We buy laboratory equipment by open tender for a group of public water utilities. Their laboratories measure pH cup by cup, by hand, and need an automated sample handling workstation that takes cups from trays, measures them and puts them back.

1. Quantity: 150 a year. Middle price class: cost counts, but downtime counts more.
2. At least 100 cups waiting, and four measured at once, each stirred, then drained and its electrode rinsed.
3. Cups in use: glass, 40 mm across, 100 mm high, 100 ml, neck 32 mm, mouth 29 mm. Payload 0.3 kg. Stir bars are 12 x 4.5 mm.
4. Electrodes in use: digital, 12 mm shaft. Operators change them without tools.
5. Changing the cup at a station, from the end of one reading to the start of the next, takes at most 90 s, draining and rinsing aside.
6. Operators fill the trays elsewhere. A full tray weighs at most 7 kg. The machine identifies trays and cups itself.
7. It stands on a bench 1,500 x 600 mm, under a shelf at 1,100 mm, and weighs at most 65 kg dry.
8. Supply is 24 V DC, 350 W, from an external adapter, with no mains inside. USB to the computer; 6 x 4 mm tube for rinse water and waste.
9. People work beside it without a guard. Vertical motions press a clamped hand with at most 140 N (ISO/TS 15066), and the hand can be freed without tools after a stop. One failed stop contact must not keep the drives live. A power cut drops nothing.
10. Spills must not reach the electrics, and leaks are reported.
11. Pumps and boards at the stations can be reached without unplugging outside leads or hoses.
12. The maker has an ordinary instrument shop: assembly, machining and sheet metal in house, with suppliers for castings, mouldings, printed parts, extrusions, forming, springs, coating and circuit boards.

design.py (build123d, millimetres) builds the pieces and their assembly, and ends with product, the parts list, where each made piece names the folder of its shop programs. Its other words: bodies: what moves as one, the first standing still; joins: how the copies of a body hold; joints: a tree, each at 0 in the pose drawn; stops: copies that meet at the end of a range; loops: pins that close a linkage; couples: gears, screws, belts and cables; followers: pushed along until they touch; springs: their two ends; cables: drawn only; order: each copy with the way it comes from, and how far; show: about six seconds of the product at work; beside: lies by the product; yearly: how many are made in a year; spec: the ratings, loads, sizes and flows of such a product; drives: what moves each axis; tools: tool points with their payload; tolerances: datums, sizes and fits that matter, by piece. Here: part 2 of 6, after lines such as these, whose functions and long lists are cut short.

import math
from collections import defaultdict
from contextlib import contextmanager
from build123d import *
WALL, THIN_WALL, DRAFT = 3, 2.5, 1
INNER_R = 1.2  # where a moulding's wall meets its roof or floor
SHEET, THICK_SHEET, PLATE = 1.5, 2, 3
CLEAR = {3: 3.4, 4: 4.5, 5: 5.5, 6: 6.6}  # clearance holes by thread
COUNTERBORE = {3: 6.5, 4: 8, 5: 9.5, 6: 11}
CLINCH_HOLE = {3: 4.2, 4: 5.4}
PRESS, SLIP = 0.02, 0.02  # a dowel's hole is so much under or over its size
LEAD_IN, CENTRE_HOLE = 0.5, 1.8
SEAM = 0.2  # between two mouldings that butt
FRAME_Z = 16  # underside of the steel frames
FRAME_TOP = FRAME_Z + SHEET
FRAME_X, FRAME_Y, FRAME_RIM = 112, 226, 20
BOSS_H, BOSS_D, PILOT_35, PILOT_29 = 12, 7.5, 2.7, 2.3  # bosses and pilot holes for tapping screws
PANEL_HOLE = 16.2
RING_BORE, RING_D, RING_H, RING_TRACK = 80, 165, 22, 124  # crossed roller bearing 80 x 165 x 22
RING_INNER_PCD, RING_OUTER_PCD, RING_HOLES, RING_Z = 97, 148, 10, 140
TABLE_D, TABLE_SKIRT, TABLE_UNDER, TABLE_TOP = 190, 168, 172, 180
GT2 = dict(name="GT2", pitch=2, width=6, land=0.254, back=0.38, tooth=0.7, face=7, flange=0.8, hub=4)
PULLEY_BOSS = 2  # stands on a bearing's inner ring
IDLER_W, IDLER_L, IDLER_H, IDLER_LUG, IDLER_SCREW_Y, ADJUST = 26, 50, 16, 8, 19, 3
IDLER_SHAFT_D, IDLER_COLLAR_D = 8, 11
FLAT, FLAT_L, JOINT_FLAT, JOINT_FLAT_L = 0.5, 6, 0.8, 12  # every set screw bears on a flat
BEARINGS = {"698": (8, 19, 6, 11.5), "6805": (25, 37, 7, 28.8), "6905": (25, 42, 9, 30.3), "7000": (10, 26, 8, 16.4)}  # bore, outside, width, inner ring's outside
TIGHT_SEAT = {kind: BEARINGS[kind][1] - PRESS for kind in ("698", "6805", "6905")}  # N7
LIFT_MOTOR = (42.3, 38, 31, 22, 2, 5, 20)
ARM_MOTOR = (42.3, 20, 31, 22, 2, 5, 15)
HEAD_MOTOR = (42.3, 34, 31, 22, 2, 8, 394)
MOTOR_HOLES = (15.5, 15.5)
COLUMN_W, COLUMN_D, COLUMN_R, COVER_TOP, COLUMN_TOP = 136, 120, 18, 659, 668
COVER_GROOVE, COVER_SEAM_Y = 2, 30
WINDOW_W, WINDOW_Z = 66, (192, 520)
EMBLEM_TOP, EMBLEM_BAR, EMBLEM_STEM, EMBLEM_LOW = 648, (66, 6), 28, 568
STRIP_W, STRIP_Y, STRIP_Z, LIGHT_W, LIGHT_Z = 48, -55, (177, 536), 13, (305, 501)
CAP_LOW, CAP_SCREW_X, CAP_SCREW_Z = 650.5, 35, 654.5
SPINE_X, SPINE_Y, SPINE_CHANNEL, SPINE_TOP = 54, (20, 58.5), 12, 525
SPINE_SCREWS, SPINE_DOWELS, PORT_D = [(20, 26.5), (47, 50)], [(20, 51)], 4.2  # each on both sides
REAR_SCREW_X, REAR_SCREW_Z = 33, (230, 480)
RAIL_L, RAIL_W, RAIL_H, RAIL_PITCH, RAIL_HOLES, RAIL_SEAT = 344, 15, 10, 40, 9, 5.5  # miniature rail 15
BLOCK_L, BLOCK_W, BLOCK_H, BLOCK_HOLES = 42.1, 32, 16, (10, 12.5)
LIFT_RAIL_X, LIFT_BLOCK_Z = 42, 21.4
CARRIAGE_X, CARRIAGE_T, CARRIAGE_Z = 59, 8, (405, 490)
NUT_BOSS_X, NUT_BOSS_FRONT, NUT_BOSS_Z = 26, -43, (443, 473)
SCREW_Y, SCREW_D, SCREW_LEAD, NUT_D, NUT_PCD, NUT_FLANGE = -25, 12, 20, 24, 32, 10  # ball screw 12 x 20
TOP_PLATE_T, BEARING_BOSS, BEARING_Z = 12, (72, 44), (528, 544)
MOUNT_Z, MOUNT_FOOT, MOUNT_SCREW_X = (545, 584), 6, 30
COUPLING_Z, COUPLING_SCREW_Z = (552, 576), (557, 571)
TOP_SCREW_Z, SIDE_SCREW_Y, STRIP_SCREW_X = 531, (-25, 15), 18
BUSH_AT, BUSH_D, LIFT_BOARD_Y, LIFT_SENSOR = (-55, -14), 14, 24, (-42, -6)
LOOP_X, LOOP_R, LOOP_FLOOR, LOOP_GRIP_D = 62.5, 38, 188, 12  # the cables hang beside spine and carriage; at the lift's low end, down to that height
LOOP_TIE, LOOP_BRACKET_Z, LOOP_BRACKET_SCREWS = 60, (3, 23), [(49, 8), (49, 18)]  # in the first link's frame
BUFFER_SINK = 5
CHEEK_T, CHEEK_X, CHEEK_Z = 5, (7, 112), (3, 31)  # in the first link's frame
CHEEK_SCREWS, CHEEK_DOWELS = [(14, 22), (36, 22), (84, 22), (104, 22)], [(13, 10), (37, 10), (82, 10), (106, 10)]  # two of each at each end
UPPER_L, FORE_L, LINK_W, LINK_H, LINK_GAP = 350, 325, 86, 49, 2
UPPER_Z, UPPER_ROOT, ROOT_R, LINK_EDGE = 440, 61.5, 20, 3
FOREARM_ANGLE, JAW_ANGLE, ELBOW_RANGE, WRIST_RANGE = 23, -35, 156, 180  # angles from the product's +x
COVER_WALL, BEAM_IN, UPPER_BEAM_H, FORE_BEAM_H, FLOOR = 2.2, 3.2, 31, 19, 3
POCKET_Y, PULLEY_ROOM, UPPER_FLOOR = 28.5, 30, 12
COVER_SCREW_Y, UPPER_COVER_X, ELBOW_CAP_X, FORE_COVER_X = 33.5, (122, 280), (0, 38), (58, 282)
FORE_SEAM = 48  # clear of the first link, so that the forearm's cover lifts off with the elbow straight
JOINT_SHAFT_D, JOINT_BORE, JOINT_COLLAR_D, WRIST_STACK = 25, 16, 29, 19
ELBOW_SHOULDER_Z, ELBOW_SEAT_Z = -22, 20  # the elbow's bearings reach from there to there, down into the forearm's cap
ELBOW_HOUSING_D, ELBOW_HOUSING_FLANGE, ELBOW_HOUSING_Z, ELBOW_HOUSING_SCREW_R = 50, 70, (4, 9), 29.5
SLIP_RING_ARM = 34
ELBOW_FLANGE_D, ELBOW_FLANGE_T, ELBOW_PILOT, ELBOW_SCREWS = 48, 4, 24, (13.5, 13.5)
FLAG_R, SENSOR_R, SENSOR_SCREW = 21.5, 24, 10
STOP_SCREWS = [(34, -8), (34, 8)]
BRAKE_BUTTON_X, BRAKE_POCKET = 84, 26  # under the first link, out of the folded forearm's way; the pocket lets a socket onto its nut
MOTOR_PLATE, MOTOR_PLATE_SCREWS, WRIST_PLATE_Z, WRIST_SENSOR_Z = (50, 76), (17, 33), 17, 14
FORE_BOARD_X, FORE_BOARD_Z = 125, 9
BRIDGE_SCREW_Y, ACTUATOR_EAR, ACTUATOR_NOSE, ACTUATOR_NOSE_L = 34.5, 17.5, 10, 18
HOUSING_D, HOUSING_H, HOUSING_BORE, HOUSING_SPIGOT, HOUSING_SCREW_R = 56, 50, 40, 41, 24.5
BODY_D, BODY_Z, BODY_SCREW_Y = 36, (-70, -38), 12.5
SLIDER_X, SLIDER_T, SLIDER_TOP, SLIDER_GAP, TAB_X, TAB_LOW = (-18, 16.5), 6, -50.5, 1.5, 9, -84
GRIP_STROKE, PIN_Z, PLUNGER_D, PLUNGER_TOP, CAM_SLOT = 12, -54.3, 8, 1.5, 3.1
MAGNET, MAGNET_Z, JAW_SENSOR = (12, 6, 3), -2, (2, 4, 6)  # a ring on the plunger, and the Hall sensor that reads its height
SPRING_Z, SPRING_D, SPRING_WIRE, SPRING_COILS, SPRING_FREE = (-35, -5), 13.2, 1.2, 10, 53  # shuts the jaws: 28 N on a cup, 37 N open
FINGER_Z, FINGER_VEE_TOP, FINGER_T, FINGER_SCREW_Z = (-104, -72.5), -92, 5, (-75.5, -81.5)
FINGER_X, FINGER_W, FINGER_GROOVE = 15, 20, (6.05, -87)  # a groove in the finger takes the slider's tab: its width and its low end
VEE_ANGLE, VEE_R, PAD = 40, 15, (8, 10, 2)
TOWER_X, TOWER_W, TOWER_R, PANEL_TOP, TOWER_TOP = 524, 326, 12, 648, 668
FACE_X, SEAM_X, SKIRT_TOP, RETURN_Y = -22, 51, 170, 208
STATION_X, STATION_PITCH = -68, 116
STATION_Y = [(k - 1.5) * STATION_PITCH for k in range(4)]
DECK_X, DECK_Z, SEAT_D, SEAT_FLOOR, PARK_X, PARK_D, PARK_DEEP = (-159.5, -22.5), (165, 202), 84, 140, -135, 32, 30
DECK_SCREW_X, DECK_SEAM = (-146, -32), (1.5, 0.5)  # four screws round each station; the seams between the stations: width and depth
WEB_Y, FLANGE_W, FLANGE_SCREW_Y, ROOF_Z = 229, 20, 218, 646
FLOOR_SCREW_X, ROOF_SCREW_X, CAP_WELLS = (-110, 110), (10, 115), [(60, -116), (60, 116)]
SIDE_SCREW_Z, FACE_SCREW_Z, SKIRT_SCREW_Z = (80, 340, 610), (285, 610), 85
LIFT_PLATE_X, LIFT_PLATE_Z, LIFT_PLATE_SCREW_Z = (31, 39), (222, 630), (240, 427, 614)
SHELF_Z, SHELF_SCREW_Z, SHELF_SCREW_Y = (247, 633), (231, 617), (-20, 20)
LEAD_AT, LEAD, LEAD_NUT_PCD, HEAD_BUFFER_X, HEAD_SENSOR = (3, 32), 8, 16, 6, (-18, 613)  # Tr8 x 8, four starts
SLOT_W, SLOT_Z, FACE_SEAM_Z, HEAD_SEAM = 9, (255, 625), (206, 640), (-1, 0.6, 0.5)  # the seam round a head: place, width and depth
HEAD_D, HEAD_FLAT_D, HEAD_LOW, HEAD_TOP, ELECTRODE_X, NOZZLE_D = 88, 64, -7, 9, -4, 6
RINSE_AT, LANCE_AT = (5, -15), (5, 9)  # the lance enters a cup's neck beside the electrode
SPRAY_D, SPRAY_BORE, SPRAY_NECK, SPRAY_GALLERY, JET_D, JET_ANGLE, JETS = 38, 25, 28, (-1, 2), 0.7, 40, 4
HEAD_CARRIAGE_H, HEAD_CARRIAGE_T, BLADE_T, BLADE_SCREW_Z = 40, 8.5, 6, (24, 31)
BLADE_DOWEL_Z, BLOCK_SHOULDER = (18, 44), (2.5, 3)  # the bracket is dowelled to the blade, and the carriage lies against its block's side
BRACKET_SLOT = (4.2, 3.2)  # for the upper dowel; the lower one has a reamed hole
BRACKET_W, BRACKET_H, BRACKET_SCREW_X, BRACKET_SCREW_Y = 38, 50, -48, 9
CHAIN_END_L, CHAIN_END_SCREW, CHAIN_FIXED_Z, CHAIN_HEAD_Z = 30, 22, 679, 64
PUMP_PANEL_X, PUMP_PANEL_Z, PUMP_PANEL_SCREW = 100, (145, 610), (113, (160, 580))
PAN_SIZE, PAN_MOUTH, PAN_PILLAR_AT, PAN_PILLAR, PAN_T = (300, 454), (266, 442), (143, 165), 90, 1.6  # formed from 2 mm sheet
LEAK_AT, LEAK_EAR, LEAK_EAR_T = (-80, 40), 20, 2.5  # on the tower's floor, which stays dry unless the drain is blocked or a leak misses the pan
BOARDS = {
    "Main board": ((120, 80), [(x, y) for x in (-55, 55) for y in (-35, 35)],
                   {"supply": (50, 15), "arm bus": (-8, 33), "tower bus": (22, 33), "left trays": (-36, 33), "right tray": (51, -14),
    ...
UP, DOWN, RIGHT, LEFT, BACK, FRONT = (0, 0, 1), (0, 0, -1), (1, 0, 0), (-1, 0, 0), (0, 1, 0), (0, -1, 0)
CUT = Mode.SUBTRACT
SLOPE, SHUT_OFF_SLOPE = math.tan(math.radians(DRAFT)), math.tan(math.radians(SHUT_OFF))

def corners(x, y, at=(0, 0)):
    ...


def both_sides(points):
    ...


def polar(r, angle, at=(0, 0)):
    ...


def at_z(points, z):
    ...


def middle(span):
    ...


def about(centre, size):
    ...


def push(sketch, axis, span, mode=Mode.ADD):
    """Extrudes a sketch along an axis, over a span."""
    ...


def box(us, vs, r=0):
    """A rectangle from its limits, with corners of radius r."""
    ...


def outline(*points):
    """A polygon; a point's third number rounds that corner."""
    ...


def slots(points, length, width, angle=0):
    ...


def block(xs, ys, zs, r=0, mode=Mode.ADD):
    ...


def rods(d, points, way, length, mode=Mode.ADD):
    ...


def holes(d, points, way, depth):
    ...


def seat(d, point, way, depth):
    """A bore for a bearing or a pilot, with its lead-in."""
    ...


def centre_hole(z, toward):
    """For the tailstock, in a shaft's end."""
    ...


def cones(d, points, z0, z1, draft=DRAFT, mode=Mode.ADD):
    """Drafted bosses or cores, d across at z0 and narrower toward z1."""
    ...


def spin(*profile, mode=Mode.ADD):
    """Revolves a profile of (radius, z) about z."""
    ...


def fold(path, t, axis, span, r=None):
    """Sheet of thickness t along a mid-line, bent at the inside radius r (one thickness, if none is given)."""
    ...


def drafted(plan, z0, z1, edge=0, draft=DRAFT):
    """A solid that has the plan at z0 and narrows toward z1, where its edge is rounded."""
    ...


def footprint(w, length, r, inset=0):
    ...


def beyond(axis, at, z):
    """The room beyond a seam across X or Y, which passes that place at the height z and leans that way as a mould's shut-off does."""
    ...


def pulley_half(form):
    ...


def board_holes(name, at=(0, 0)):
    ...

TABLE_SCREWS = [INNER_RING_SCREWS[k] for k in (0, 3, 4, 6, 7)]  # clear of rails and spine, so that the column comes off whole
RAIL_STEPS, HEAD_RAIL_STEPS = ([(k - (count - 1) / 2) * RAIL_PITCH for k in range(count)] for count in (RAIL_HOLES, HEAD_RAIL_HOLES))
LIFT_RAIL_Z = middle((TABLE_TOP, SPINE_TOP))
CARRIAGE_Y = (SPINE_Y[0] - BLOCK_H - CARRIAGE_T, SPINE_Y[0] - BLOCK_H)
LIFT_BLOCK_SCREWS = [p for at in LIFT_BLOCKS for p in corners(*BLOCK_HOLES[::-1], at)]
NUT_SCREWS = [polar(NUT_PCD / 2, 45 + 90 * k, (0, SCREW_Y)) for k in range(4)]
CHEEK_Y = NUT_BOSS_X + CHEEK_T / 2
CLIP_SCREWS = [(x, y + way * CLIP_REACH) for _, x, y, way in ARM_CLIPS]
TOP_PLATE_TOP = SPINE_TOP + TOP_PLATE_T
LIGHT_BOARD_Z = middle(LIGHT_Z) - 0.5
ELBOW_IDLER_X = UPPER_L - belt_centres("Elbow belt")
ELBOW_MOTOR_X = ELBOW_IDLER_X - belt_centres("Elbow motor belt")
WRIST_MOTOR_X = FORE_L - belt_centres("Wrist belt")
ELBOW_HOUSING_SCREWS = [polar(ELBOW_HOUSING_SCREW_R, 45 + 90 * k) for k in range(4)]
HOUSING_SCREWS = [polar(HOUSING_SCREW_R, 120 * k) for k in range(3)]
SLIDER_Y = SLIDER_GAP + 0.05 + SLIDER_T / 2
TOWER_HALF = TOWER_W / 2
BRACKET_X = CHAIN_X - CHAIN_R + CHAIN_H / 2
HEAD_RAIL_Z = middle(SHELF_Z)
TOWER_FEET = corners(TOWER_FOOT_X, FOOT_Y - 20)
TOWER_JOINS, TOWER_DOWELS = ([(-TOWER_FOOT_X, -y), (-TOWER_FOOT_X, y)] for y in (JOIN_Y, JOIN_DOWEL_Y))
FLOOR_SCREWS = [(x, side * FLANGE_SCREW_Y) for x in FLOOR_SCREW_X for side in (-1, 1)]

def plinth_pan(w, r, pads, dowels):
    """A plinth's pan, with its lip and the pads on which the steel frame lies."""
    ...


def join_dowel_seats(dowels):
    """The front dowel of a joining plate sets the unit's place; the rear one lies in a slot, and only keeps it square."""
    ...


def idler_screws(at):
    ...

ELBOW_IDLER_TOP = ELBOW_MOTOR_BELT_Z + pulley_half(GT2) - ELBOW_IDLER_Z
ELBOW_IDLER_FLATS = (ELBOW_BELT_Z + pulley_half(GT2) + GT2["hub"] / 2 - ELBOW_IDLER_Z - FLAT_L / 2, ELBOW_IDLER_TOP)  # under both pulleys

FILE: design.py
def make_elbow_idler_shaft():
    """z = 0 bears on the lower bearing."""
    r, top = IDLER_SHAFT_D / 2, ELBOW_IDLER_TOP
    with BuildPart() as shaft:
        spin((0, -1.3), (IDLER_COLLAR_D / 2, -1.3), (IDLER_COLLAR_D / 2, 0), (r, 0), (r, top - 0.5), (r - 0.5, top), (0, top))
        block((r - FLAT, r), (-r, r), ELBOW_IDLER_FLATS, 0, CUT)
        centre_hole(top, DOWN)
    return shaft.part


# ======================================================================== Column and lift

SPINE_SCREW_SEAT = 173.5
TABLE_CABLE_HOLE = (0, 31)


def make_turntable():
    ring_top, r = RING_Z + RING_H, TABLE_D / 2
    with BuildPart() as table:
        spin((0, ring_top - 4), (RING_BORE / 2 - 0.01, ring_top - 4), (RING_BORE / 2 - 0.01, ring_top), (RING_TRACK / 2 - 5, ring_top), (RING_TRACK / 2 - 5, TABLE_UNDER),
             (r - 5, TABLE_UNDER), (r - 5, TABLE_SKIRT), (r, TABLE_SKIRT), (r, TABLE_TOP), (0, TABLE_TOP))
        holes(CLEAR[5], at_z(TABLE_SCREWS + both_sides(SPINE_SCREWS), TABLE_TOP), DOWN, 30)
        holes(COUNTERBORE[5], at_z(TABLE_SCREWS, TABLE_TOP), DOWN, 5.5)
        holes(COUNTERBORE[5], at_z(both_sides(SPINE_SCREWS), SPINE_SCREW_SEAT), DOWN, 30)
        holes(5 - PRESS, at_z(both_sides(SPINE_DOWELS), TABLE_TOP), DOWN, 6.2)
        holes(14, at_z([TABLE_CABLE_HOLE], TABLE_TOP), DOWN, 30)
        seat(TIGHT_SEAT["698"], (0, SCREW_Y, TABLE_TOP), DOWN, BEARINGS["698"][2] + 0.5)  # lower bearing of the ball screw
        holes(14, [(0, SCREW_Y, TABLE_TOP)], DOWN, 30)
        holes(16, [(0, 0, TABLE_TOP)], DOWN, BUFFER_SINK)
        holes(4, [(0, 0, TABLE_TOP)], DOWN, 18)
        groove = footprint(COLUMN_W, COLUMN_D, COLUMN_R, -0.25) - footprint(COLUMN_W, COLUMN_D, COLUMN_R, SHEET + 0.35)
        push(groove, "Z", (TABLE_TOP - COVER_GROOVE, TABLE_TOP), CUT)  # the covers stand in it
        push(slots([(0, STRIP_Y - SHEET / 2 + 0.15)], STRIP_W + 3, 2.1), "Z", (STRIP_Z[0], TABLE_TOP), CUT)
    return table.part


def spine_section(stock=0):
    """The extruded section, with stock on the rails' seats"""
    y0, y1 = SPINE_Y
    shoulder = LIFT_RAIL_X - RAIL_W / 2
    with BuildSketch(mode=Mode.PRIVATE) as section:
        add(outline((0, y0), (shoulder - 3, y0), (shoulder - 3, y0 - 2), (shoulder, y0 - 2), (shoulder, y0 - stock), (SPINE_X, y0 - stock), (SPINE_X, y1, 8),
                    (SPINE_CHANNEL, y1, 1), (SPINE_CHANNEL, y0 + 4, 2), (0, y0 + 4)))
        add(outline((26, y0 + 6, 2), (SPINE_X - 3, y0 + 6, 2), (SPINE_X - 3, 44, 2), (41, 44, 3), (41, y1 - 3.5, 2), (26, y1 - 3.5, 2), (26, 45, 3),
                    (SPINE_CHANNEL + 3, 45, 2), (SPINE_CHANNEL + 3, 32.5, 2), (26, 32.5, 3)), mode=CUT)
        with Locations(*SPINE_SCREWS, *SPINE_DOWELS):
            Circle(PORT_D / 2, mode=CUT)
        mirror(about=Plane.YZ)
    return section.sketch


LIFT_RAIL_SCREWS = [(side * LIFT_RAIL_X, LIFT_RAIL_Z + step) for side in (-1, 1) for step in RAIL_STEPS]
REAR_SCREWS = [(side * REAR_SCREW_X, z) for side in (-1, 1) for z in REAR_SCREW_Z]


def make_spine():
    with BuildPart() as spine:
        push(spine_section(), "Z", (TABLE_TOP, SPINE_TOP))
        for z, way in ((TABLE_TOP, UP), (SPINE_TOP, DOWN)):
            holes(5, at_z(both_sides(SPINE_SCREWS), z), way, 16)
            holes(5 + SLIP, at_z(both_sides(SPINE_DOWELS), z), way, 10)
        holes(3, [(x, SPINE_Y[0], z) for x, z in LIFT_RAIL_SCREWS], BACK, 8)
        holes(3, [(x, SPINE_Y[1], z) for x, z in REAR_SCREWS], FRONT, 6)
    return spine.part


def make_carriage():
    y0, y1 = CARRIAGE_Y
    with BuildPart() as carriage:
        push(box((-CARRIAGE_X, CARRIAGE_X), CARRIAGE_Z, 3), "Y", CARRIAGE_Y)
        block((-NUT_BOSS_X, NUT_BOSS_X), (NUT_BOSS_FRONT, y0), NUT_BOSS_Z)
        holes(CLEAR[3], [(x, y0, z) for x, z in LIFT_BLOCK_SCREWS], BACK, CARRIAGE_T)
        holes(COUNTERBORE[3], [(x, y0, z) for x, z in LIFT_BLOCK_SCREWS], BACK, 3.5)
        seat(NUT_D + 0.05, (0, SCREW_Y, NUT_BOSS_Z[0]), UP, NUT_BOSS_Z[1] - NUT_BOSS_Z[0])
        holes(4, at_z(NUT_SCREWS, NUT_BOSS_Z[0]), UP, 11)
        for side in (-1, 1):
            holes(5, [(side * NUT_BOSS_X, -x, UPPER_Z + z) for x, z in CHEEK_SCREWS[:2]], (-side, 0, 0), 12)
            holes(5 - PRESS, [(side * NUT_BOSS_X, -x, UPPER_Z + z) for x, z in CHEEK_DOWELS[:2]], (-side, 0, 0), 8)
    return carriage.part


def make_cheek():
    with BuildPart() as cheek:
        block(CHEEK_X, CHEEK_Z, (0, CHEEK_T), 2)
        holes(CLEAR[5], at_z(CHEEK_SCREWS, 0), UP, CHEEK_T)
        holes(5 + SLIP, at_z(CHEEK_DOWELS, 0), UP, CHEEK_T)
        holes(3, at_z(LOOP_BRACKET_SCREWS, 0), UP, CHEEK_T)
    return cheek.part


CHEEK_FACE = NUT_BOSS_X + CHEEK_T
TIE_HOLE = 4.5  # from the cables' middle


def make_cable_bracket():
    """Stands on a cheek, and takes the moving end of a cable loop; z = 0 is half its height."""
    x, y, half = LOOP_R + 3 + SHEET / 2, CHEEK_FACE + SHEET / 2, (LOOP_BRACKET_Z[1] - LOOP_BRACKET_Z[0]) / 2
    with BuildPart() as bracket:
        fold([(LOOP_BRACKET_SCREWS[0][0] + 5, y), (x, y), (x, LOOP_TIE + 3)], SHEET, "Z", (-half, half))
        holes(CLEAR[3], [(x, CHEEK_FACE, z - middle(LOOP_BRACKET_Z)) for x, z in LOOP_BRACKET_SCREWS], BACK, SHEET)
        holes(CLEAR[3], [(LOOP_R, LOOP_TIE - TIE_HOLE, 0)], RIGHT, 10)
    return bracket.part


MOUNT_SCREWS = corners(MOUNT_SCREW_X, 13, (0, SCREW_Y))
LIFT_BOARD_SCREWS = board_holes("Drive board", (0, LIFT_BOARD_Y))
LIFT_SENSOR_SCREW = (LIFT_SENSOR[0], LIFT_SENSOR[1] - SENSOR_SCREW)
COVER_IN_X = COLUMN_W / 2 - SHEET


def make_top_plate():
    bore = BEARINGS["7000"][1]
    with BuildPart() as plate:
        block((-COVER_IN_X, COVER_IN_X), (STRIP_Y, SPINE_Y[1]), (SPINE_TOP, TOP_PLATE_TOP), COLUMN_R - 1)
        block(about(0, BEARING_BOSS[0]), about(SCREW_Y, BEARING_BOSS[1]), (TOP_PLATE_TOP, MOUNT_Z[0]), 4)
        block((-9, 9), (40, 70), (SPINE_TOP, TOP_PLATE_TOP), 6, CUT)  # way of the bus cable
        holes(BUSH_D, at_z([BUSH_AT], SPINE_TOP), UP, TOP_PLATE_T)
        push(slots(both_sides([(LOOP_X + LOOP_GRIP_D / 2, LOOP_R)]), 2 * LOOP_GRIP_D, LOOP_GRIP_D), "Z", (SPINE_TOP, TOP_PLATE_TOP), CUT)  # for the loops' grips
        holes(bore - 4, [(0, SCREW_Y, SPINE_TOP)], UP, 30)
        seat(bore, (0, SCREW_Y, MOUNT_Z[0]), DOWN, MOUNT_Z[0] - BEARING_Z[0])
        holes(CLEAR[5], at_z(both_sides(SPINE_SCREWS), SPINE_TOP), UP, TOP_PLATE_T)
        holes(COUNTERBORE[5], at_z(both_sides(SPINE_SCREWS), TOP_PLATE_TOP), DOWN, 5.5)
        holes(5 - PRESS, at_z(both_sides(SPINE_DOWELS), SPINE_TOP), UP, TOP_PLATE_T)
        holes(4, at_z(MOUNT_SCREWS, MOUNT_Z[0]), DOWN, 12)
        holes(3, at_z([*LIFT_BOARD_SCREWS, LIFT_SENSOR_SCREW], SPINE_TOP), UP, TOP_PLATE_T)
        holes(16, [(0, 2, SPINE_TOP)], UP, BUFFER_SINK)
        holes(4, [(0, 2, SPINE_TOP)], UP, TOP_PLATE_T)
        holes(3, [(side * STRIP_SCREW_X, STRIP_Y, TOP_SCREW_Z) for side in (-1, 1)], BACK, 9)
        for side in (-1, 1):
            holes(3, [(side * COVER_IN_X, y, TOP_SCREW_Z) for y in SIDE_SCREW_Y], (-side, 0, 0), 9)
    return plate.part


def make_motor_mount():
    z0, z1 = MOUNT_Z
    with BuildPart() as mount:
        block(about(0, BEARING_BOSS[0]), about(0, BEARING_BOSS[1]), (z0, z0 + MOUNT_FOOT), 4)
        block(about(0, BEARING_BOSS[1]), about(0, BEARING_BOSS[1]), MOUNT_Z, 4)
        rods(BEARINGS["7000"][1] - 0.05, [(0, 0, z0)], DOWN, z0 - BEARING_Z[1])  # clamps the outer rings
        seat(LIFT_MOTOR[3] + 0.1, (0, 0, z1), DOWN, 50)  # NEMA 17 face
        holes(CLEAR[3], at_z(corners(*MOTOR_HOLES), z1), DOWN, z1 - z0)
        holes(COUNTERBORE[3], at_z(corners(*MOTOR_HOLES), z0), UP, 3)
        holes(CLEAR[4], [(x, y - SCREW_Y, z0) for x, y in MOUNT_SCREWS], UP, MOUNT_FOOT)
        holes(8, [(0, -BEARING_BOSS[1] / 2, z) for z in COUPLING_SCREW_Z], BACK, 14)  # way of the key to the coupling
    return mount.part


def emblem_outline():
    (w, h), r = EMBLEM_BAR, EMBLEM_STEM / 2
    with BuildSketch(mode=Mode.PRIVATE) as emblem:
        add(outline((-w / 2, EMBLEM_TOP, 1), (-w / 2, EMBLEM_TOP - h, 1), (-r, EMBLEM_TOP - h, 7), (-r, EMBLEM_LOW + r), (r, EMBLEM_LOW + r),
                    (r, EMBLEM_TOP - h, 7), (w / 2, EMBLEM_TOP - h, 1), (w / 2, EMBLEM_TOP, 1)))
        with Locations((0, EMBLEM_LOW + r)):
            Circle(r)
    return emblem.sketch


def make_column_front():
    x, y = (COLUMN_W - SHEET) / 2, (COLUMN_D - SHEET) / 2
    with BuildPart() as cover:
        fold([(-x, COVER_SEAM_Y), (-x, -y), (x, -y), (x, COVER_SEAM_Y)], SHEET, "Z", (TABLE_TOP - COVER_GROOVE, COVER_TOP), COLUMN_R - SHEET)
        push(box(about(0, WINDOW_W), WINDOW_Z, 2), "Y", (-COLUMN_D, 0), CUT)
        push(emblem_outline(), "Y", (-COLUMN_D, 0), CUT)
        holes(CLEAR[3], [(-COLUMN_W, y, TOP_SCREW_Z) for y in SIDE_SCREW_Y], RIGHT, 2 * COLUMN_W)
    return cover.part


CAP_SCREWS = both_sides([(CAP_SCREW_X, CAP_SCREW_Z)])


def make_column_back():
    x, y = (COLUMN_W - SHEET) / 2, (COLUMN_D - SHEET) / 2
    with BuildPart() as cover:
        fold([(-x, COVER_SEAM_Y + 0.4), (-x, y), (x, y), (x, COVER_SEAM_Y + 0.4)], SHEET, "Z", (TABLE_TOP - COVER_GROOVE, COVER_TOP), COLUMN_R - SHEET)
        holes(CLEAR[3], [(x, COLUMN_D / 2, z) for x, z in REAR_SCREWS + CAP_SCREWS], FRONT, SHEET)
        push(slots([(0, 580 + 9 * k) for k in range(6)], 60, 3), "Y", (0, COLUMN_D), CUT)  # vents of the lift motor
    return cover.part


def column_cap_skin():
    return drafted(footprint(COLUMN_W, COLUMN_D, COLUMN_R, SHEET + 0.02), CAP_LOW, COLUMN_TOP, 3, 0.5)


def column_cap_blank():
    with BuildPart(mode=Mode.PRIVATE) as cap:
        add(column_cap_skin())
        add(drafted(footprint(COLUMN_W, COLUMN_D, COLUMN_R, SHEET + THIN_WALL), CAP_LOW, COLUMN_TOP - THIN_WALL, INNER_R), mode=CUT)
        for x, _ in CAP_SCREWS:  # pads for the screws
            add(drafted(box(about(x, 6), (COLUMN_D / 2 - 8.5, COLUMN_D / 2 - 3)), COLUMN_TOP - THIN_WALL, CAP_LOW))
    return cap.part


def make_column_cap():
    with BuildPart() as cap:
        add(column_cap_blank())
        holes(PILOT_29, [(x, COLUMN_D / 2, z) for x, z in CAP_SCREWS], FRONT, 10)
    return cap.part


def make_emblem_window():
    (w, _), r = EMBLEM_BAR, EMBLEM_STEM / 2 + 6
    with BuildPart() as window:
        push(outline((-w / 2 - 6, EMBLEM_TOP + 2, 2), (-w / 2 - 6, EMBLEM_TOP - 14, 2), (-r, EMBLEM_TOP - 24, 4), (-r, EMBLEM_LOW - 6, 8), (r, EMBLEM_LOW - 6, 8),
                     (r, EMBLEM_TOP - 24, 4), (w / 2 + 6, EMBLEM_TOP - 14, 2), (w / 2 + 6, EMBLEM_TOP + 2, 2)), "Z", (0, THICK_SHEET))
    return window.part


LIGHT_STANDOFFS = [(0, LIGHT_BOARD_Z + x) for x, _ in BOARDS["Light board"][1]]


def make_slot_strip():
    with BuildPart() as strip:
        block(about(0, STRIP_W), STRIP_Z, (0, SHEET))
        push(slots([(0, middle(LIGHT_Z))], LIGHT_Z[1] - LIGHT_Z[0], LIGHT_W, 90), "Z", (0, SHEET), CUT)
        holes(CLINCH_HOLE[3], at_z(LIGHT_STANDOFFS, 0), UP, SHEET)
        holes(CLEAR[3], at_z(both_sides([(STRIP_SCREW_X, TOP_SCREW_Z)]), 0), UP, SHEET)
    return strip.part


def make_light_lens():
    with BuildPart() as lens:
        push(slots([(0, middle(LIGHT_Z))], LIGHT_Z[1] - LIGHT_Z[0] + 8, LIGHT_W + 8, 90), "Z", (0, THICK_SHEET))
    return lens.part


# ======================================================================== Links

def upper_plan(inset=0):
    r = LINK_W / 2 - inset
    with BuildSketch(mode=Mode.PRIVATE) as plan:
        add(outline((UPPER_ROOT + inset, -r, ROOT_R - inset), (UPPER_L, -r), (UPPER_L, r), (UPPER_ROOT + inset, r, ROOT_R - inset)))
        with Locations((UPPER_L, 0)):
            Circle(r)
    return plan.sketch


def fore_plan(inset=0):
    return slots([(FORE_L / 2, 0)], FORE_L + LINK_W - 2 * inset, LINK_W - 2 * inset)


def link_skin(plan):
    return drafted(plan(), 0, LINK_H, LINK_EDGE)


def cover_screws(xs):
    return [(x, side * COVER_SCREW_Y) for x in xs for side in (-1, 1)]


def link_shell(plan, xs, beam_h):
    """A link's cover: a tub whose bosses, with seats for brass inserts, stand on the beam."""
    roof = LINK_H - COVER_WALL
    add(link_skin(plan))
    add(drafted(plan(COVER_WALL), 0, roof, 1), mode=CUT)
    cones(8.6, cover_screws(xs), roof, beam_h, 0.5)
    cones(3.6, cover_screws(xs), beam_h, roof, 0.5, CUT)
    holes(4, at_z(cover_screws(xs), beam_h), UP, 6)


def cover_screw_holes(xs, beam_h):
    holes(CLEAR[3], at_z(cover_screws(xs), 0), UP, beam_h)
    holes(COUNTERBORE[3], at_z(cover_screws(xs), 0), UP, beam_h - 7)


def cheek_notches():
    """For the cheeks and the cables above them"""
    top = UPPER_BEAM_H + 10
    flare = (top + 1) * SHUT_OFF_SLOPE
    with BuildPart(mode=Mode.PRIVATE) as notches:
        for side in (-1, 1):
            y0, y1 = about(side * CHEEK_Y, CHEEK_T + 2)
            push(outline((y0 - flare, -1), (y1 + flare, -1), (y1, top, 3), (y0, top, 3)), "X", (0, UPPER_ROOT + ROOT_R))
    return notches.part


def make_upper_arm_cover():
    with BuildPart() as cover:
        link_shell(upper_plan, UPPER_COVER_X, UPPER_BEAM_H)
        add(cheek_notches(), mode=CUT)
    return cover.part


def elbow_side(gap=0):
    """The room on the elbow's side of the forearm's seam."""
    return mirror(beyond("X", gap - FORE_SEAM, LINK_H), Plane.YZ, mode=Mode.PRIVATE)


def make_elbow_cap():
    with BuildPart() as cap:
        link_shell(fore_plan, ELBOW_CAP_X, FORE_BEAM_H)
        add(elbow_side(SEAM), mode=Mode.INTERSECT)
        holes(ELBOW_HOUSING_D + 2, [(0, 0, LINK_H)], DOWN, COVER_WALL)
    return cap.part


def make_forearm_cover():
    with BuildPart() as cover:
        link_shell(fore_plan, FORE_COVER_X, FORE_BEAM_H)
        add(elbow_side(), mode=CUT)
    return cover.part


def make_upper_arm_beam():
    top = UPPER_BEAM_H
    with BuildPart() as beam:
        push(upper_plan(BEAM_IN), "Z", (0, top))
        for ys in ((-60, -NUT_BOSS_X), (NUT_BOSS_X, 60)):  # rebates for the cheeks
            block((40, CHEEK_X[1] + 6), ys, (CHEEK_Z[0], top), 5.5, CUT)
        block((72, ELBOW_MOTOR_X), (-11, 11), (FLOOR, top), 6, CUT)
        block(about(BRAKE_BUTTON_X, BRAKE_POCKET), about(0, BRAKE_POCKET), (FLOOR, top), 6, CUT)
        holes(PANEL_HOLE, [(BRAKE_BUTTON_X, 0, 0)], UP, FLOOR)
        block(about(ELBOW_MOTOR_X, 50), (-24, 24), (FLOOR, top), 6, CUT)
        block((ELBOW_IDLER_X - 17, UPPER_L - 40), (-POCKET_Y, POCKET_Y), (UPPER_FLOOR, top), 8.5, CUT)
        block((UPPER_L - 50, UPPER_L), (-POCKET_Y, POCKET_Y), (ELBOW_SEAT_Z, top), 0, CUT)
        holes(2 * PULLEY_ROOM, [(UPPER_L, 0, top)], DOWN, top - ELBOW_SEAT_Z)
        push(slots([(ELBOW_IDLER_X, 0)], IDLER_W + ADJUST, IDLER_W), "Z", (2, UPPER_FLOOR), CUT)
        holes(ELBOW_HOUSING_FLANGE + 1, [(UPPER_L, 0, 0)], UP, ELBOW_HOUSING_Z[1])
        seat(ELBOW_HOUSING_D, (UPPER_L, 0, ELBOW_HOUSING_Z[1]), UP, top)
        holes(4, [(UPPER_L + x, y, ELBOW_HOUSING_Z[1]) for x, y in ELBOW_HOUSING_SCREWS], UP, 9.5)
        holes(4, at_z(idler_screws((ELBOW_IDLER_X, 0)), 0), UP, UPPER_FLOOR)
        holes(3, at_z(corners(*MOTOR_PLATE_SCREWS, (ELBOW_MOTOR_X, 0)) + CLIP_SCREWS, top), DOWN, 9)
        holes(3, [(UPPER_L + x, y, top) for x, y in [*STOP_SCREWS, (0, SENSOR_R + SENSOR_SCREW), (0, -SLIP_RING_ARM)]], DOWN, 9)
        cover_screw_holes(UPPER_COVER_X, top)
        for side in (-1, 1):
            holes(5, [(x, side * NUT_BOSS_X, z) for x, z in CHEEK_SCREWS[2:]], (0, -side, 0), 12)
            holes(5 - PRESS, [(x, side * NUT_BOSS_X, z) for x, z in CHEEK_DOWELS[2:]], (0, -side, 0), 8)
    return beam.part


FORE_BOARD_SCREWS = board_holes("Drive board", (FORE_BOARD_X, 0))
BRIDGE_SCREWS = [(0, side * BRIDGE_SCREW_Y) for side in (-1, 1)]

def make_forearm_beam():
    top = FORE_BEAM_H
    with BuildPart() as beam:
        push(fore_plan(BEAM_IN), "Z", (0, top))
        block((28, FORE_L - 5), (-POCKET_Y, POCKET_Y), (FLOOR, top), 6, CUT)
        block((FORE_COVER_X[0] + 8, WRIST_MOTOR_X - 28), (-36, 36), (FLOOR, top), 6, CUT)
        holes(2 * PULLEY_ROOM, [(FORE_L, 0, top)], DOWN, top - FLOOR)
        seat(ELBOW_PILOT + 0.04, (0, 0, top), DOWN, top - FLOOR)
        block((0, 40), (-7, 7), (FLOOR, top), 0, CUT)  # way of the bus cable
        block(about(WRIST_MOTOR_X, MOTOR_PLATE[0] + 2 * ADJUST + 4), (-50, 50), (WRIST_PLATE_Z, top), 0, CUT)
        block((FORE_L, FORE_L + 50), (-7, 7), (WRIST_SENSOR_Z, top), 0, CUT)
        rods(8, at_z(FORE_BOARD_SCREWS, FLOOR), UP, FORE_BOARD_Z - FLOOR)
        seat(HOUSING_SPIGOT + 0.04, (FORE_L, 0, 0), UP, FLOOR)
        holes(CLEAR[3], [(FORE_L + x, y, 0) for x, y in HOUSING_SCREWS], UP, FLOOR)
        holes(4, at_z(corners(*ELBOW_SCREWS), top), DOWN, 11)
        holes(3, at_z(FORE_BOARD_SCREWS, FORE_BOARD_Z), DOWN, 7)
        holes(3, at_z(corners(*MOTOR_PLATE_SCREWS, (WRIST_MOTOR_X, 0)), WRIST_PLATE_Z), DOWN, 9)
        holes(3, [(FORE_L + x, y, top) for x, y in BRIDGE_SCREWS], DOWN, 9)
        holes(3, [(FORE_L + SENSOR_R + SENSOR_SCREW, 0, WRIST_SENSOR_Z)], DOWN, 9)
        cover_screw_holes(ELBOW_CAP_X + FORE_COVER_X, top)
    return beam.part


def make_motor_plate():
    with BuildPart() as plate:
        block(about(0, MOTOR_PLATE[0]), about(0, MOTOR_PLATE[1]), (0, PLATE), 3)
        holes(ARM_MOTOR[3] + 0.2, [(0, 0, 0)], UP, PLATE)  # NEMA 17 face
        holes(CLEAR[3], at_z(corners(*MOTOR_HOLES), 0), UP, PLATE)
        push(slots(corners(*MOTOR_PLATE_SCREWS), CLEAR[3] + ADJUST, CLEAR[3]), "Z", (0, PLATE), CUT)
    return plate.part


def make_elbow_stop():
    finger = FLAG_R * math.sin(math.radians(180 - ELBOW_RANGE - 2)) - 1.5
    with BuildPart() as stop:
        push(outline((19, -finger, 1), (28, -finger, 1.5), (28, -13, 2), (36, -13, 2), (39.5, -5, 6), (39.5, 5, 6), (36, 13, 2), (28, 13, 2), (28, finger, 1.5), (19, finger, 1)),
             "Z", (0, PLATE))
        holes(CLEAR[3], at_z(STOP_SCREWS, 0), UP, PLATE)
    return stop.part


def make_actuator_bridge():
    with BuildPart() as bridge:
        push(outline((-14, -24, 5), (-6, -39, 3), (6, -39, 3), (14, -24, 5), (14, 24, 5), (6, 39, 3), (-6, 39, 3), (-14, 24, 5)), "Z", (0, PLATE))
        holes(ACTUATOR_NOSE + 0.2, [(0, 0, 0)], UP, PLATE)
        block((-15, 0), about(0, JAW_SENSOR[1] + 1), (0, PLATE), 0, CUT)  # way of the jaw sensor and its lead
        holes(CLEAR[3], at_z(BRIDGE_SCREWS, 0), UP, PLATE)
        holes(3, [(0, side * ACTUATOR_EAR, 0) for side in (-1, 1)], UP, PLATE)
    return bridge.part


JOINT_NUT_Z = PULLEY_BOSS + 2 * pulley_half(GT2)  # above a joint's upper bearing
JOINT_THREAD, JOINT_RELIEF = (JOINT_NUT_Z - 0.6, JOINT_NUT_Z + 4.9), (2.5, 1.1)  # M25 x 1.5


def joint_journal(shoulder, z):
    """The profile that both joint shafts have above their shoulder: bearing seats up to z, relief, thread and the bore's mouth."""
    r, (t0, t1), (wide, deep) = JOINT_SHAFT_D / 2, JOINT_THREAD, JOINT_RELIEF
    return [(JOINT_COLLAR_D / 2, shoulder), (r, shoulder), (r, z + t0 - wide), (r - deep, z + t0 - wide), (r - deep, z + t0), (r, z + t0), (r, z + t1 - 1), (r - 1, z + t1),
            (JOINT_BORE / 2 + 1, z + t1), (JOINT_BORE / 2, z + t1 - 1)]


def joint_flat(z):
    """Clocks the pulley, and with it the home flag and the stop."""
    r, top = JOINT_SHAFT_D / 2, z + JOINT_THREAD[1]
    block((-r, r), (r - JOINT_FLAT, r), (top - JOINT_FLAT_L, top), 0, CUT)


ELBOW_SHOULDER, ELBOW_TOP = (LINK_H + LINK_GAP + z for z in (ELBOW_SHOULDER_Z, ELBOW_SEAT_Z))  # in the forearm's frame
WRIST_SHOULDER = FLOOR - WRIST_STACK


def make_elbow_shaft():
    z, pilot = FORE_BEAM_H, ELBOW_PILOT / 2
    with BuildPart() as shaft:
        spin((JOINT_BORE / 2, z - 1), (JOINT_BORE / 2 + 1, z - 2), (pilot - 0.5, z - 2), (pilot, z - 1.5), (pilot, z), (ELBOW_FLANGE_D / 2, z),
             (ELBOW_FLANGE_D / 2, z + ELBOW_FLANGE_T), (JOINT_COLLAR_D / 2, z + ELBOW_FLANGE_T), *joint_journal(ELBOW_SHOULDER, ELBOW_TOP))
        joint_flat(ELBOW_TOP)
        holes(CLEAR[4], at_z(corners(*ELBOW_SCREWS), z), UP, ELBOW_FLANGE_T)
    return shaft.part


ELBOW_WEB = (ELBOW_SHOULDER_Z + BEARINGS["6905"][2], ELBOW_SEAT_Z - BEARINGS["6905"][2])  # between the two bearings


def make_elbow_housing():
    """Holds the elbow's bearings 33 mm apart."""
    r, bore, flange, (z0, z1), low, top = ELBOW_HOUSING_D / 2 - 0.01, TIGHT_SEAT["6905"] / 2, ELBOW_HOUSING_FLANGE / 2, ELBOW_HOUSING_Z, ELBOW_SHOULDER_Z - 1, ELBOW_SEAT_Z
    with BuildPart() as housing:
        spin((bore + LEAD_IN, low), (r - LEAD_IN, low), (r, low + LEAD_IN), (r, z0), (flange, z0), (flange, z1), (r, z1), (r, top - LEAD_IN), (r - LEAD_IN, top),
             (bore + LEAD_IN, top), (bore, top - LEAD_IN), (bore, ELBOW_WEB[1]), (bore - 1.5, ELBOW_WEB[1]), (bore - 1.5, ELBOW_WEB[0]), (bore, ELBOW_WEB[0]), (bore, low + LEAD_IN))
        holes(CLEAR[4], at_z(ELBOW_HOUSING_SCREWS, z0), UP, z1 - z0)
    return housing.part


def bearing_spacer(length):
    """Between a joint's inner rings. It is faced 0.01 shorter than the housing's web, which takes out the play;
    the lock nut (20 N m) then closes on it, and no more of its force goes through the balls."""
    bore, r = JOINT_SHAFT_D / 2 + 0.03, JOINT_COLLAR_D / 2 - 0.25
    with BuildPart() as spacer:
        spin((bore + 0.3, 0), (r, 0), (r, length), (bore + 0.3, length), (bore, length - 0.3), (bore, 0.3))
    return spacer.part


def make_elbow_spacer():
    return bearing_spacer(ELBOW_WEB[1] - ELBOW_WEB[0])


def make_wrist_spacer():
    return bearing_spacer(WRIST_STACK - 2 * BEARINGS["6805"][2])


# ======================================================================== Wrist and gripper

BODY_SCREWS = [(0, side * BODY_SCREW_Y) for side in (-1, 1)]


def make_wrist_shaft():
    z, r = BODY_Z[1], BODY_D / 2
    with BuildPart() as shaft:
        spin((JOINT_BORE / 2, z + 0.5), (JOINT_BORE / 2 + 0.5, z), (r - 0.5, z), (r, z + 0.5), (r, z + 12), (JOINT_COLLAR_D / 2, z + 12), *joint_journal(WRIST_SHOULDER, FLOOR))
        joint_flat(FLOOR)
        holes(3, at_z(BODY_SCREWS, z), UP, 9)
    return shaft.part


def make_wrist_housing():
    r, bore, width = HOUSING_D / 2, TIGHT_SEAT["6805"] / 2, BEARINGS["6805"][2]
    with BuildPart() as housing:
        spin((HOUSING_BORE / 2, -HOUSING_H), (r - 1.5, -HOUSING_H), (r, 1.5 - HOUSING_H), (r, 0), (HOUSING_SPIGOT / 2, 0), (HOUSING_SPIGOT / 2, FLOOR - 0.4),
             (HOUSING_SPIGOT / 2 - 0.4, FLOOR), (bore + 0.4, FLOOR), (bore, FLOOR - 0.4), (bore, FLOOR - width), (bore - 1.5, FLOOR - width),
             (bore - 1.5, WRIST_SHOULDER + width), (bore, WRIST_SHOULDER + width), (bore, WRIST_SHOULDER - 0.5), (HOUSING_BORE / 2, WRIST_SHOULDER - 2))
        holes(3, at_z(HOUSING_SCREWS, 0), DOWN, 9)
    return housing.part


def make_gripper_body():
    z0, z1 = BODY_Z
    r, spigot = BODY_D / 2, JOINT_BORE / 2 - 0.02
    with BuildPart() as body:
        spin((PLUNGER_D / 2, z0), (r, z0), (r, z1), (spigot, z1), (spigot, SPRING_Z[0] - 0.5), (spigot - 0.5, SPRING_Z[0]), (PLUNGER_D / 2, SPRING_Z[0]))
        for side in (-1, 1):
            block((-r - 1, r + 1), about(side * SLIDER_Y, SLIDER_T + 0.1), (z0, SLIDER_TOP), 0, CUT)
        holes(CLEAR[3], at_z(BODY_SCREWS, z0), UP, z1 - z0)
        holes(CLEAR[3], [(0, r, PIN_Z)], FRONT, r - SLIDER_Y)  # way of the cross pin
    return body.part


def make_gripper_plate():
    with BuildPart() as plate:
        rods(BODY_D, [(0, 0, 0)], DOWN, THICK_SHEET)
        block((-TAB_X, TAB_X), about(0, BODY_D + 2), (-THICK_SHEET, 0), 0, Mode.INTERSECT)
        holes(CLEAR[3], at_z(BODY_SCREWS, 0), DOWN, THICK_SHEET)
    return plate.part


BLADE_TOP = SLIDER_TOP + GRIP_STROKE + 0.3


def make_plunger():
    """The spring lifts it and shuts the jaws; the actuator's rod only presses on its top to open them."""
    r, tip, pip = PLUNGER_D / 2 - 0.03, PIN_Z - 3.2, MAGNET[1] / 2 - 0.05
    with BuildPart() as plunger:
        spin((0, tip), (r - 0.5, tip), (r, tip + 0.5), (r, SPRING_Z[1]), (7, SPRING_Z[1]), (7, MAGNET_Z), (pip, MAGNET_Z), (pip, PLUNGER_TOP - 0.5), (pip - 0.5, PLUNGER_TOP), (0, PLUNGER_TOP))
        for ys in ((-PLUNGER_D, 0.1 - SLIDER_GAP), (SLIDER_GAP - 0.1, PLUNGER_D)):
            block(about(0, 2 * PLUNGER_D), ys, (tip, BLADE_TOP), 0, CUT)
        holes(3 - PRESS, [(0, -PLUNGER_D, PIN_Z)], BACK, 2 * PLUNGER_D)
        centre_hole(tip, UP)
    return plunger.part


def make_gripper_spring():
    with BuildPart() as spring:
        rods(SPRING_D, [(0, 0, 0)], UP, SPRING_Z[1] - SPRING_Z[0])
        holes(SPRING_D - 2 * SPRING_WIRE, [(0, 0, 0)], UP, SPRING_Z[1] - SPRING_Z[0])
    return spring.part


def make_slider():
    """It is hard anodised and coated with PTFE, and its slot and faces are greased: the 45 degree slot would lock above a friction of 0.4."""
    (x0, x1), low, top = SLIDER_X, BODY_Z[0] + 0.04, SLIDER_TOP - 0.04
    with BuildPart() as slider:
        push(outline((x0, low, 1), (TAB_X, low), (TAB_X, TAB_LOW, 1), (x1, TAB_LOW), (x1, top, 1), (x0, top, 1)), "Y", about(SLIDER_Y, SLIDER_T))
        holes(3.2, [(TAB_X - 1.1, 0, low - 1.1)], BACK, 2 * SLIDER_T)  # relief in the corner
        push(slots([(-GRIP_STROKE / 2, PIN_Z - GRIP_STROKE / 2)], GRIP_STROKE * math.sqrt(2) + CAM_SLOT, CAM_SLOT, 45), "Y", (0, 2 * SLIDER_T), CUT)
        holes(3, [(x1, SLIDER_Y, z) for z in FINGER_SCREW_Z], LEFT, x1 - TAB_X)
    return slider.part


def vee_point(along, out):
    """A point of the finger's vee: along its face from where the smallest cup touches, and out from the cup."""
    return polar(along, VEE_ANGLE + 90, polar(VEE_R + out, VEE_ANGLE))


def finger_blank():
    x = FINGER_X
    half = [(x, (VEE_R - x * math.cos(math.radians(VEE_ANGLE))) / math.sin(math.radians(VEE_ANGLE)), 3.2), (*vee_point(6.5, 0), 1), (*vee_point(6.5, 3.5), 1),
            (x + FINGER_T + 3, FINGER_W / 2 + 0.5, 3)]
    with BuildPart(mode=Mode.PRIVATE) as finger:
        push(outline(*half, *[(p[0], -p[1], p[2]) for p in half[::-1]]), "Z", (FINGER_Z[0], FINGER_VEE_TOP))
        block((x, x + FINGER_T), about(0, FINGER_W), (FINGER_VEE_TOP, FINGER_Z[1]), 1)
    return finger.part


def make_finger():
    """Its groove fits the slider's tab with 0.05 of play over 11 mm, which holds a cup's foot within 0.5 mm of the wrist's axis."""
    wide, low = FINGER_GROOVE
    with BuildPart() as finger:
        add(finger_blank())
        push(box(about(SLIDER_Y, wide), (low, FINGER_Z[1] + wide), 2.5), "X", (FINGER_X, SLIDER_X[1]), CUT)
        holes(CLEAR[3], [(FINGER_X, SLIDER_Y, z) for z in FINGER_SCREW_Z], RIGHT, FINGER_T)
    return finger.part


def make_finger_pad():
    with BuildPart() as pad:
        block(about(0, PAD[0]), about(0, PAD[1]), (0, PAD[2]), 1)
    return pad.part


# ======================================================================== Tower

def make_tower_plinth():
    with BuildPart() as plinth:
        add(plinth_pan(TOWER_W, TOWER_R, TOWER_FEET + TOWER_JOINS, TOWER_DOWELS))
    return plinth.part


PAN_PILLARS = corners(*PAN_PILLAR_AT)
LEAK_SCREWS = [(LEAK_AT[0] + side * LEAK_EAR, LEAK_AT[1]) for side in (-1, 1)]


def make_tower_floor():
    x, y = TOWER_HALF - 8, WEB_Y + 1.5
    with BuildPart() as floor:
        block((-x + 2.25, x - 2.25), (-y, y), (FRAME_Z, FRAME_TOP), 6)
        fold([(-x, FRAME_Z + FRAME_RIM), (-x, FRAME_Z + SHEET / 2), (x, FRAME_Z + SHEET / 2), (x, FRAME_Z + FRAME_RIM)], SHEET, "Y", (-205, 205))
        for d, points in ((CLINCH_HOLE[4], TOWER_FEET + PAN_PILLARS), (CLINCH_HOLE[3], LEAK_SCREWS), (CLEAR[4], TOWER_JOINS + FLOOR_SCREWS)):
            holes(d, at_z(points, FRAME_Z), UP, SHEET)
        join_dowel_seats(TOWER_DOWELS)
    return floor.part


DECK_UNDER = DECK_Z[1] - THIN_WALL
FRAME_DECK_Z, FRAME_TAB_W = DECK_UNDER - SHEET, 13  # the tabs on which the deck's rails lie
FRAME_SIDE_X = TOWER_HALF - SHEET
FRAME_FACE_X = FACE_X + 2 * SHEET
FRAME_ROOF_Z = ROOF_Z - SHEET


def make_front_frame():
    bend, h, y, tip = 2 * SHEET, SHEET / 2, -WEB_Y - SHEET / 2, FLANGE_W - WEB_Y
    side, face, low, deck, roof = FRAME_SIDE_X - bend, FRAME_FACE_X + bend, FRAME_TOP + bend, FRAME_DECK_Z - bend, FRAME_ROOF_Z - bend
    web, tab = (-WEB_Y - SHEET, -WEB_Y), DECK_SCREW_X[1] + FRAME_TAB_W / 2
    with BuildPart() as frame:
        push(outline((-154, low), (154, low), (154, 46), (side, 46), (side, roof), (face, roof), (face, SKIRT_TOP), (tab, SKIRT_TOP), (tab, deck), (-154, deck), (-154, 164), (-side, 164), (-side, 46), (-154, 46)), "Y", web)
        for x, inward, span in ((FRAME_SIDE_X - h, -1, (50, 636)), (FRAME_FACE_X + h, 1, (255, 636)), (h - FRAME_SIDE_X, 1, (50, 160))):
            fold([(x + 8 * inward, y), (x, y), (x, tip)], SHEET, "Z", span)
        for z, inward, span in ((FRAME_TOP + h, 1, (-130, 130)), (FRAME_ROOF_Z - h, -1, (-10, 135)), *[(FRAME_DECK_Z - h, -1, about(x, FRAME_TAB_W)) for x in DECK_SCREW_X]):
            fold([(y, z + 8 * inward), (y, z), (tip, z)], SHEET, "X", span)
        push(box((-130, 85), (50, 165), 12), "Y", web, CUT)
        push(box((52, 96), (200, 600), 12), "Y", web, CUT)
        holes(CLINCH_HOLE[4], [(x, -FLANGE_SCREW_Y, FRAME_TOP) for x in FLOOR_SCREW_X], UP, SHEET)
        holes(CLINCH_HOLE[4], [(x, -FLANGE_SCREW_Y, FRAME_ROOF_Z) for x in ROOF_SCREW_X] + [(x, -FLANGE_SCREW_Y, FRAME_DECK_Z) for x in DECK_SCREW_X], DOWN, SHEET)
        holes(CLINCH_HOLE[4], [(FRAME_SIDE_X, -FLANGE_SCREW_Y, z) for z in SIDE_SCREW_Z], LEFT, SHEET)
        holes(CLINCH_HOLE[4], [(FRAME_FACE_X, -FLANGE_SCREW_Y, z) for z in FACE_SCREW_Z], RIGHT, SHEET)
        holes(CLINCH_HOLE[3], [(-FRAME_SIDE_X, -FLANGE_SCREW_Y, SKIRT_SCREW_Z)], RIGHT, SHEET)
        holes(CLEAR[4], [(middle(LIFT_PLATE_X), -WEB_Y, z) for z in LIFT_PLATE_SCREW_Z] + [(PUMP_PANEL_SCREW[0], -WEB_Y, z) for z in PUMP_PANEL_SCREW[1]], FRONT, SHEET)
    return frame.part


def make_rear_frame():
    with BuildPart() as frame:
        add(mirror(make_front_frame(), Plane.XZ, mode=Mode.PRIVATE))
    return frame.part


HEAD_RAIL_SCREWS = [(y, HEAD_RAIL_Z + step) for y in STATION_Y for step in HEAD_RAIL_STEPS]
SHELF_SCREWS = [[(y + aside, z) for y in STATION_Y] for aside, z in zip(SHELF_SCREW_Y, SHELF_SCREW_Z)]
HEAD_SENSOR_SCREWS = [(y + HEAD_SENSOR[0] - SENSOR_SCREW, HEAD_SENSOR[1]) for y in STATION_Y]


def make_lift_plate():
    x0, x1 = LIFT_PLATE_X
    with BuildPart() as plate:
        push(box((-WEB_Y, WEB_Y), LIFT_PLATE_Z, 2), "X", LIFT_PLATE_X)
        for y in STATION_Y:
            push(box((max(y - STATION_PITCH + 20, 18 - WEB_Y), y - 20), (262, 570), 8), "X", LIFT_PLATE_X, CUT)
        holes(3, [(x0, y, z) for y, z in HEAD_RAIL_SCREWS + HEAD_SENSOR_SCREWS], RIGHT, x1 - x0)
        holes(4, [(x0, y, z) for y, z in SHELF_SCREWS[0] + SHELF_SCREWS[1]], RIGHT, x1 - x0)
        for side in (-1, 1):
            holes(4, [(middle(LIFT_PLATE_X), side * WEB_Y, z) for z in LIFT_PLATE_SCREW_Z], (0, -side, 0), 12)
    return plate.part


LEAD_SCREWS = [(LEAD_AT[0], y + LEAD_AT[1]) for y in STATION_Y]
HEAD_BUFFERS = [(HEAD_BUFFER_X, y) for y in STATION_Y]


def make_motor_shelf():
    x, z = LIFT_PLATE_X[0] - THICK_SHEET / 2, SHELF_Z[0] - THICK_SHEET / 2
    with BuildPart() as shelf:
        fold([(-18.5, z), (x, z), (x, SHELF_SCREW_Z[0] - 9)], THICK_SHEET, "Y", (-WEB_Y + 1, WEB_Y - 1))
        holes(HEAD_MOTOR[3] + 0.2, at_z(LEAD_SCREWS, SHELF_Z[0]), DOWN, THICK_SHEET)  # NEMA 17 faces
        holes(CLEAR[3], at_z([p for at in LEAD_SCREWS for p in corners(*MOTOR_HOLES, at)], SHELF_Z[0]), DOWN, THICK_SHEET)
        holes(CLINCH_HOLE[4], at_z(HEAD_BUFFERS, SHELF_Z[0]), DOWN, THICK_SHEET)
        holes(CLEAR[4], [(LIFT_PLATE_X[0], y, z) for y, z in SHELF_SCREWS[0]], LEFT, THICK_SHEET)
    return shelf.part


def make_top_shelf():
    """It reaches over the lift plate and is screwed to its back, which leaves the rails free to their ends."""
    x, z = LIFT_PLATE_X[1] + THICK_SHEET / 2, SHELF_Z[1] + THICK_SHEET / 2
    with BuildPart() as shelf:
        fold([(-10, z), (x, z), (x, SHELF_SCREW_Z[1] - 9)], THICK_SHEET, "Y", (-WEB_Y + 1, WEB_Y - 1))
        holes(10 - PRESS, at_z(LEAD_SCREWS, SHELF_Z[1]), UP, THICK_SHEET)
        holes(CLINCH_HOLE[4], at_z(HEAD_BUFFERS, SHELF_Z[1]), UP, THICK_SHEET)
        holes(CLEAR[4], [(LIFT_PLATE_X[1], y, z) for y, z in SHELF_SCREWS[1]], RIGHT, THICK_SHEET)
    return shelf.part


BLOCK_FACE_X = LIFT_PLATE_X[0] - BLOCK_H
LEAD_NUT_SCREWS = [(LEAD_AT[0] + side * LEAD_NUT_PCD / 2, LEAD_AT[1]) for side in (-1, 1)]
HEAD_BLOCK_Z = HEAD_TOP + HEAD_CARRIAGE_H / 2


def head_carriage_section():
    back, front, tip, b = BLOCK_FACE_X, BLOCK_FACE_X - HEAD_CARRIAGE_T, BRACKET_X + PLATE, BLADE_T / 2
    (x, y), r = LEAD_AT, 12
    with BuildSketch(mode=Mode.PRIVATE) as section:
        add(outline((back, -17, 1), (back, y + r, 8), (x - r, y + r, 8), (x - r, y - r, 8), (front, y - r, 2), (front, b, 3), (tip, b), (tip, -b), (front, -b, 3), (front, -17, 1)))
        add(box((back, back + BLOCK_SHOULDER[0]), (BLOCK_W / 2, BLOCK_W / 2 + BLOCK_SHOULDER[1])))
        with Locations(LEAD_AT):
            Circle(5.3, mode=CUT)
    return section.sketch


def make_head_carriage():
    """z = 0 is the middle of the head's rim."""
    with BuildPart() as carriage:
        push(head_carriage_section(), "Z", (HEAD_TOP, HEAD_TOP + HEAD_CARRIAGE_H))
        holes(CLEAR[3], [(BLOCK_FACE_X, y, z) for y, z in corners(*BLOCK_HOLES[::-1], (0, HEAD_BLOCK_Z))], LEFT, HEAD_CARRIAGE_T)
        holes(3, at_z(LEAD_NUT_SCREWS, HEAD_TOP), UP, 10)
        holes(3, [(BRACKET_X + PLATE, 0, z) for z in BLADE_SCREW_Z], RIGHT, 9)
        holes(3 - PRESS, [(BRACKET_X + PLATE, 0, z) for z in BLADE_DOWEL_Z], RIGHT, 5.2)
    return carriage.part


BRACKET_FOOT_SCREWS = [(BRACKET_SCREW_X, side * BRACKET_SCREW_Y) for side in (-1, 1)]
BRACKET_CHAIN_SCREWS = [(side * BRACKET_SCREW_Y, CHAIN_HEAD_Z - CHAIN_END_SCREW) for side in (-1, 1)]


def make_head_bracket():
    x, z = BRACKET_X + PLATE / 2, HEAD_TOP + PLATE / 2
    with BuildPart() as bracket:
        fold([(BRACKET_SCREW_X - 6, z), (x, z), (x, BRACKET_H)], PLATE, "Y", about(0, BRACKET_W))
        holes(CLEAR[3], at_z(BRACKET_FOOT_SCREWS, HEAD_TOP), UP, PLATE)
        holes(CLEAR[3], [(BRACKET_X, 0, z) for z in BLADE_SCREW_Z], RIGHT, PLATE)
        holes(3 + SLIP, [(BRACKET_X, 0, BLADE_DOWEL_Z[0])], RIGHT, PLATE)
        push(slots([(0, BLADE_DOWEL_Z[1])], *BRACKET_SLOT, 90), "X", (BRACKET_X, BRACKET_X + PLATE), CUT)
        holes(3, [(BRACKET_X, y, z) for y, z in BRACKET_CHAIN_SCREWS], RIGHT, PLATE)
    return bracket.part


NOZZLES = [RINSE_AT, LANCE_AT]


def make_probe_head():
    r, room = HEAD_D / 2, SPRAY_D / 2
    with BuildPart() as head:
        spin((0, SPRAY_GALLERY[1]), (room, SPRAY_GALLERY[1]), (room, HEAD_LOW + LEAD_IN), (room + LEAD_IN, HEAD_LOW), (r - 8, HEAD_LOW), (r - 8, -4), (r, -4, 2), (r, 3, 2),
             (HEAD_FLAT_D / 2, HEAD_TOP), (0, HEAD_TOP))
        revolve(Plane.XZ * box((r - HEAD_SEAM[2], r + 1), (HEAD_SEAM[0], HEAD_SEAM[0] + HEAD_SEAM[1])), Axis.Z, mode=CUT)
        holes(12.1, [(ELECTRODE_X, 0, HEAD_TOP)], DOWN, 20)  # for an electrode's 12 mm shaft
        holes(NOZZLE_D - PRESS, at_z(NOZZLES, HEAD_TOP), DOWN, HEAD_TOP - SPRAY_GALLERY[1])
        holes(PILOT_29, [(x - STATION_X, y, HEAD_TOP) for x, y in BRACKET_FOOT_SCREWS], DOWN, 10)
    return head.part


JET_MOUTH = ((SPRAY_BORE + SPRAY_NECK) / 4, HEAD_LOW + (SPRAY_NECK - SPRAY_BORE) / 4)  # radius and height
JET_TURNS = [math.degrees(math.atan2(*LANCE_AT[::-1])) + k * 360 / JETS for k in range(JETS)]  # the first hits the lance, the others the electrode
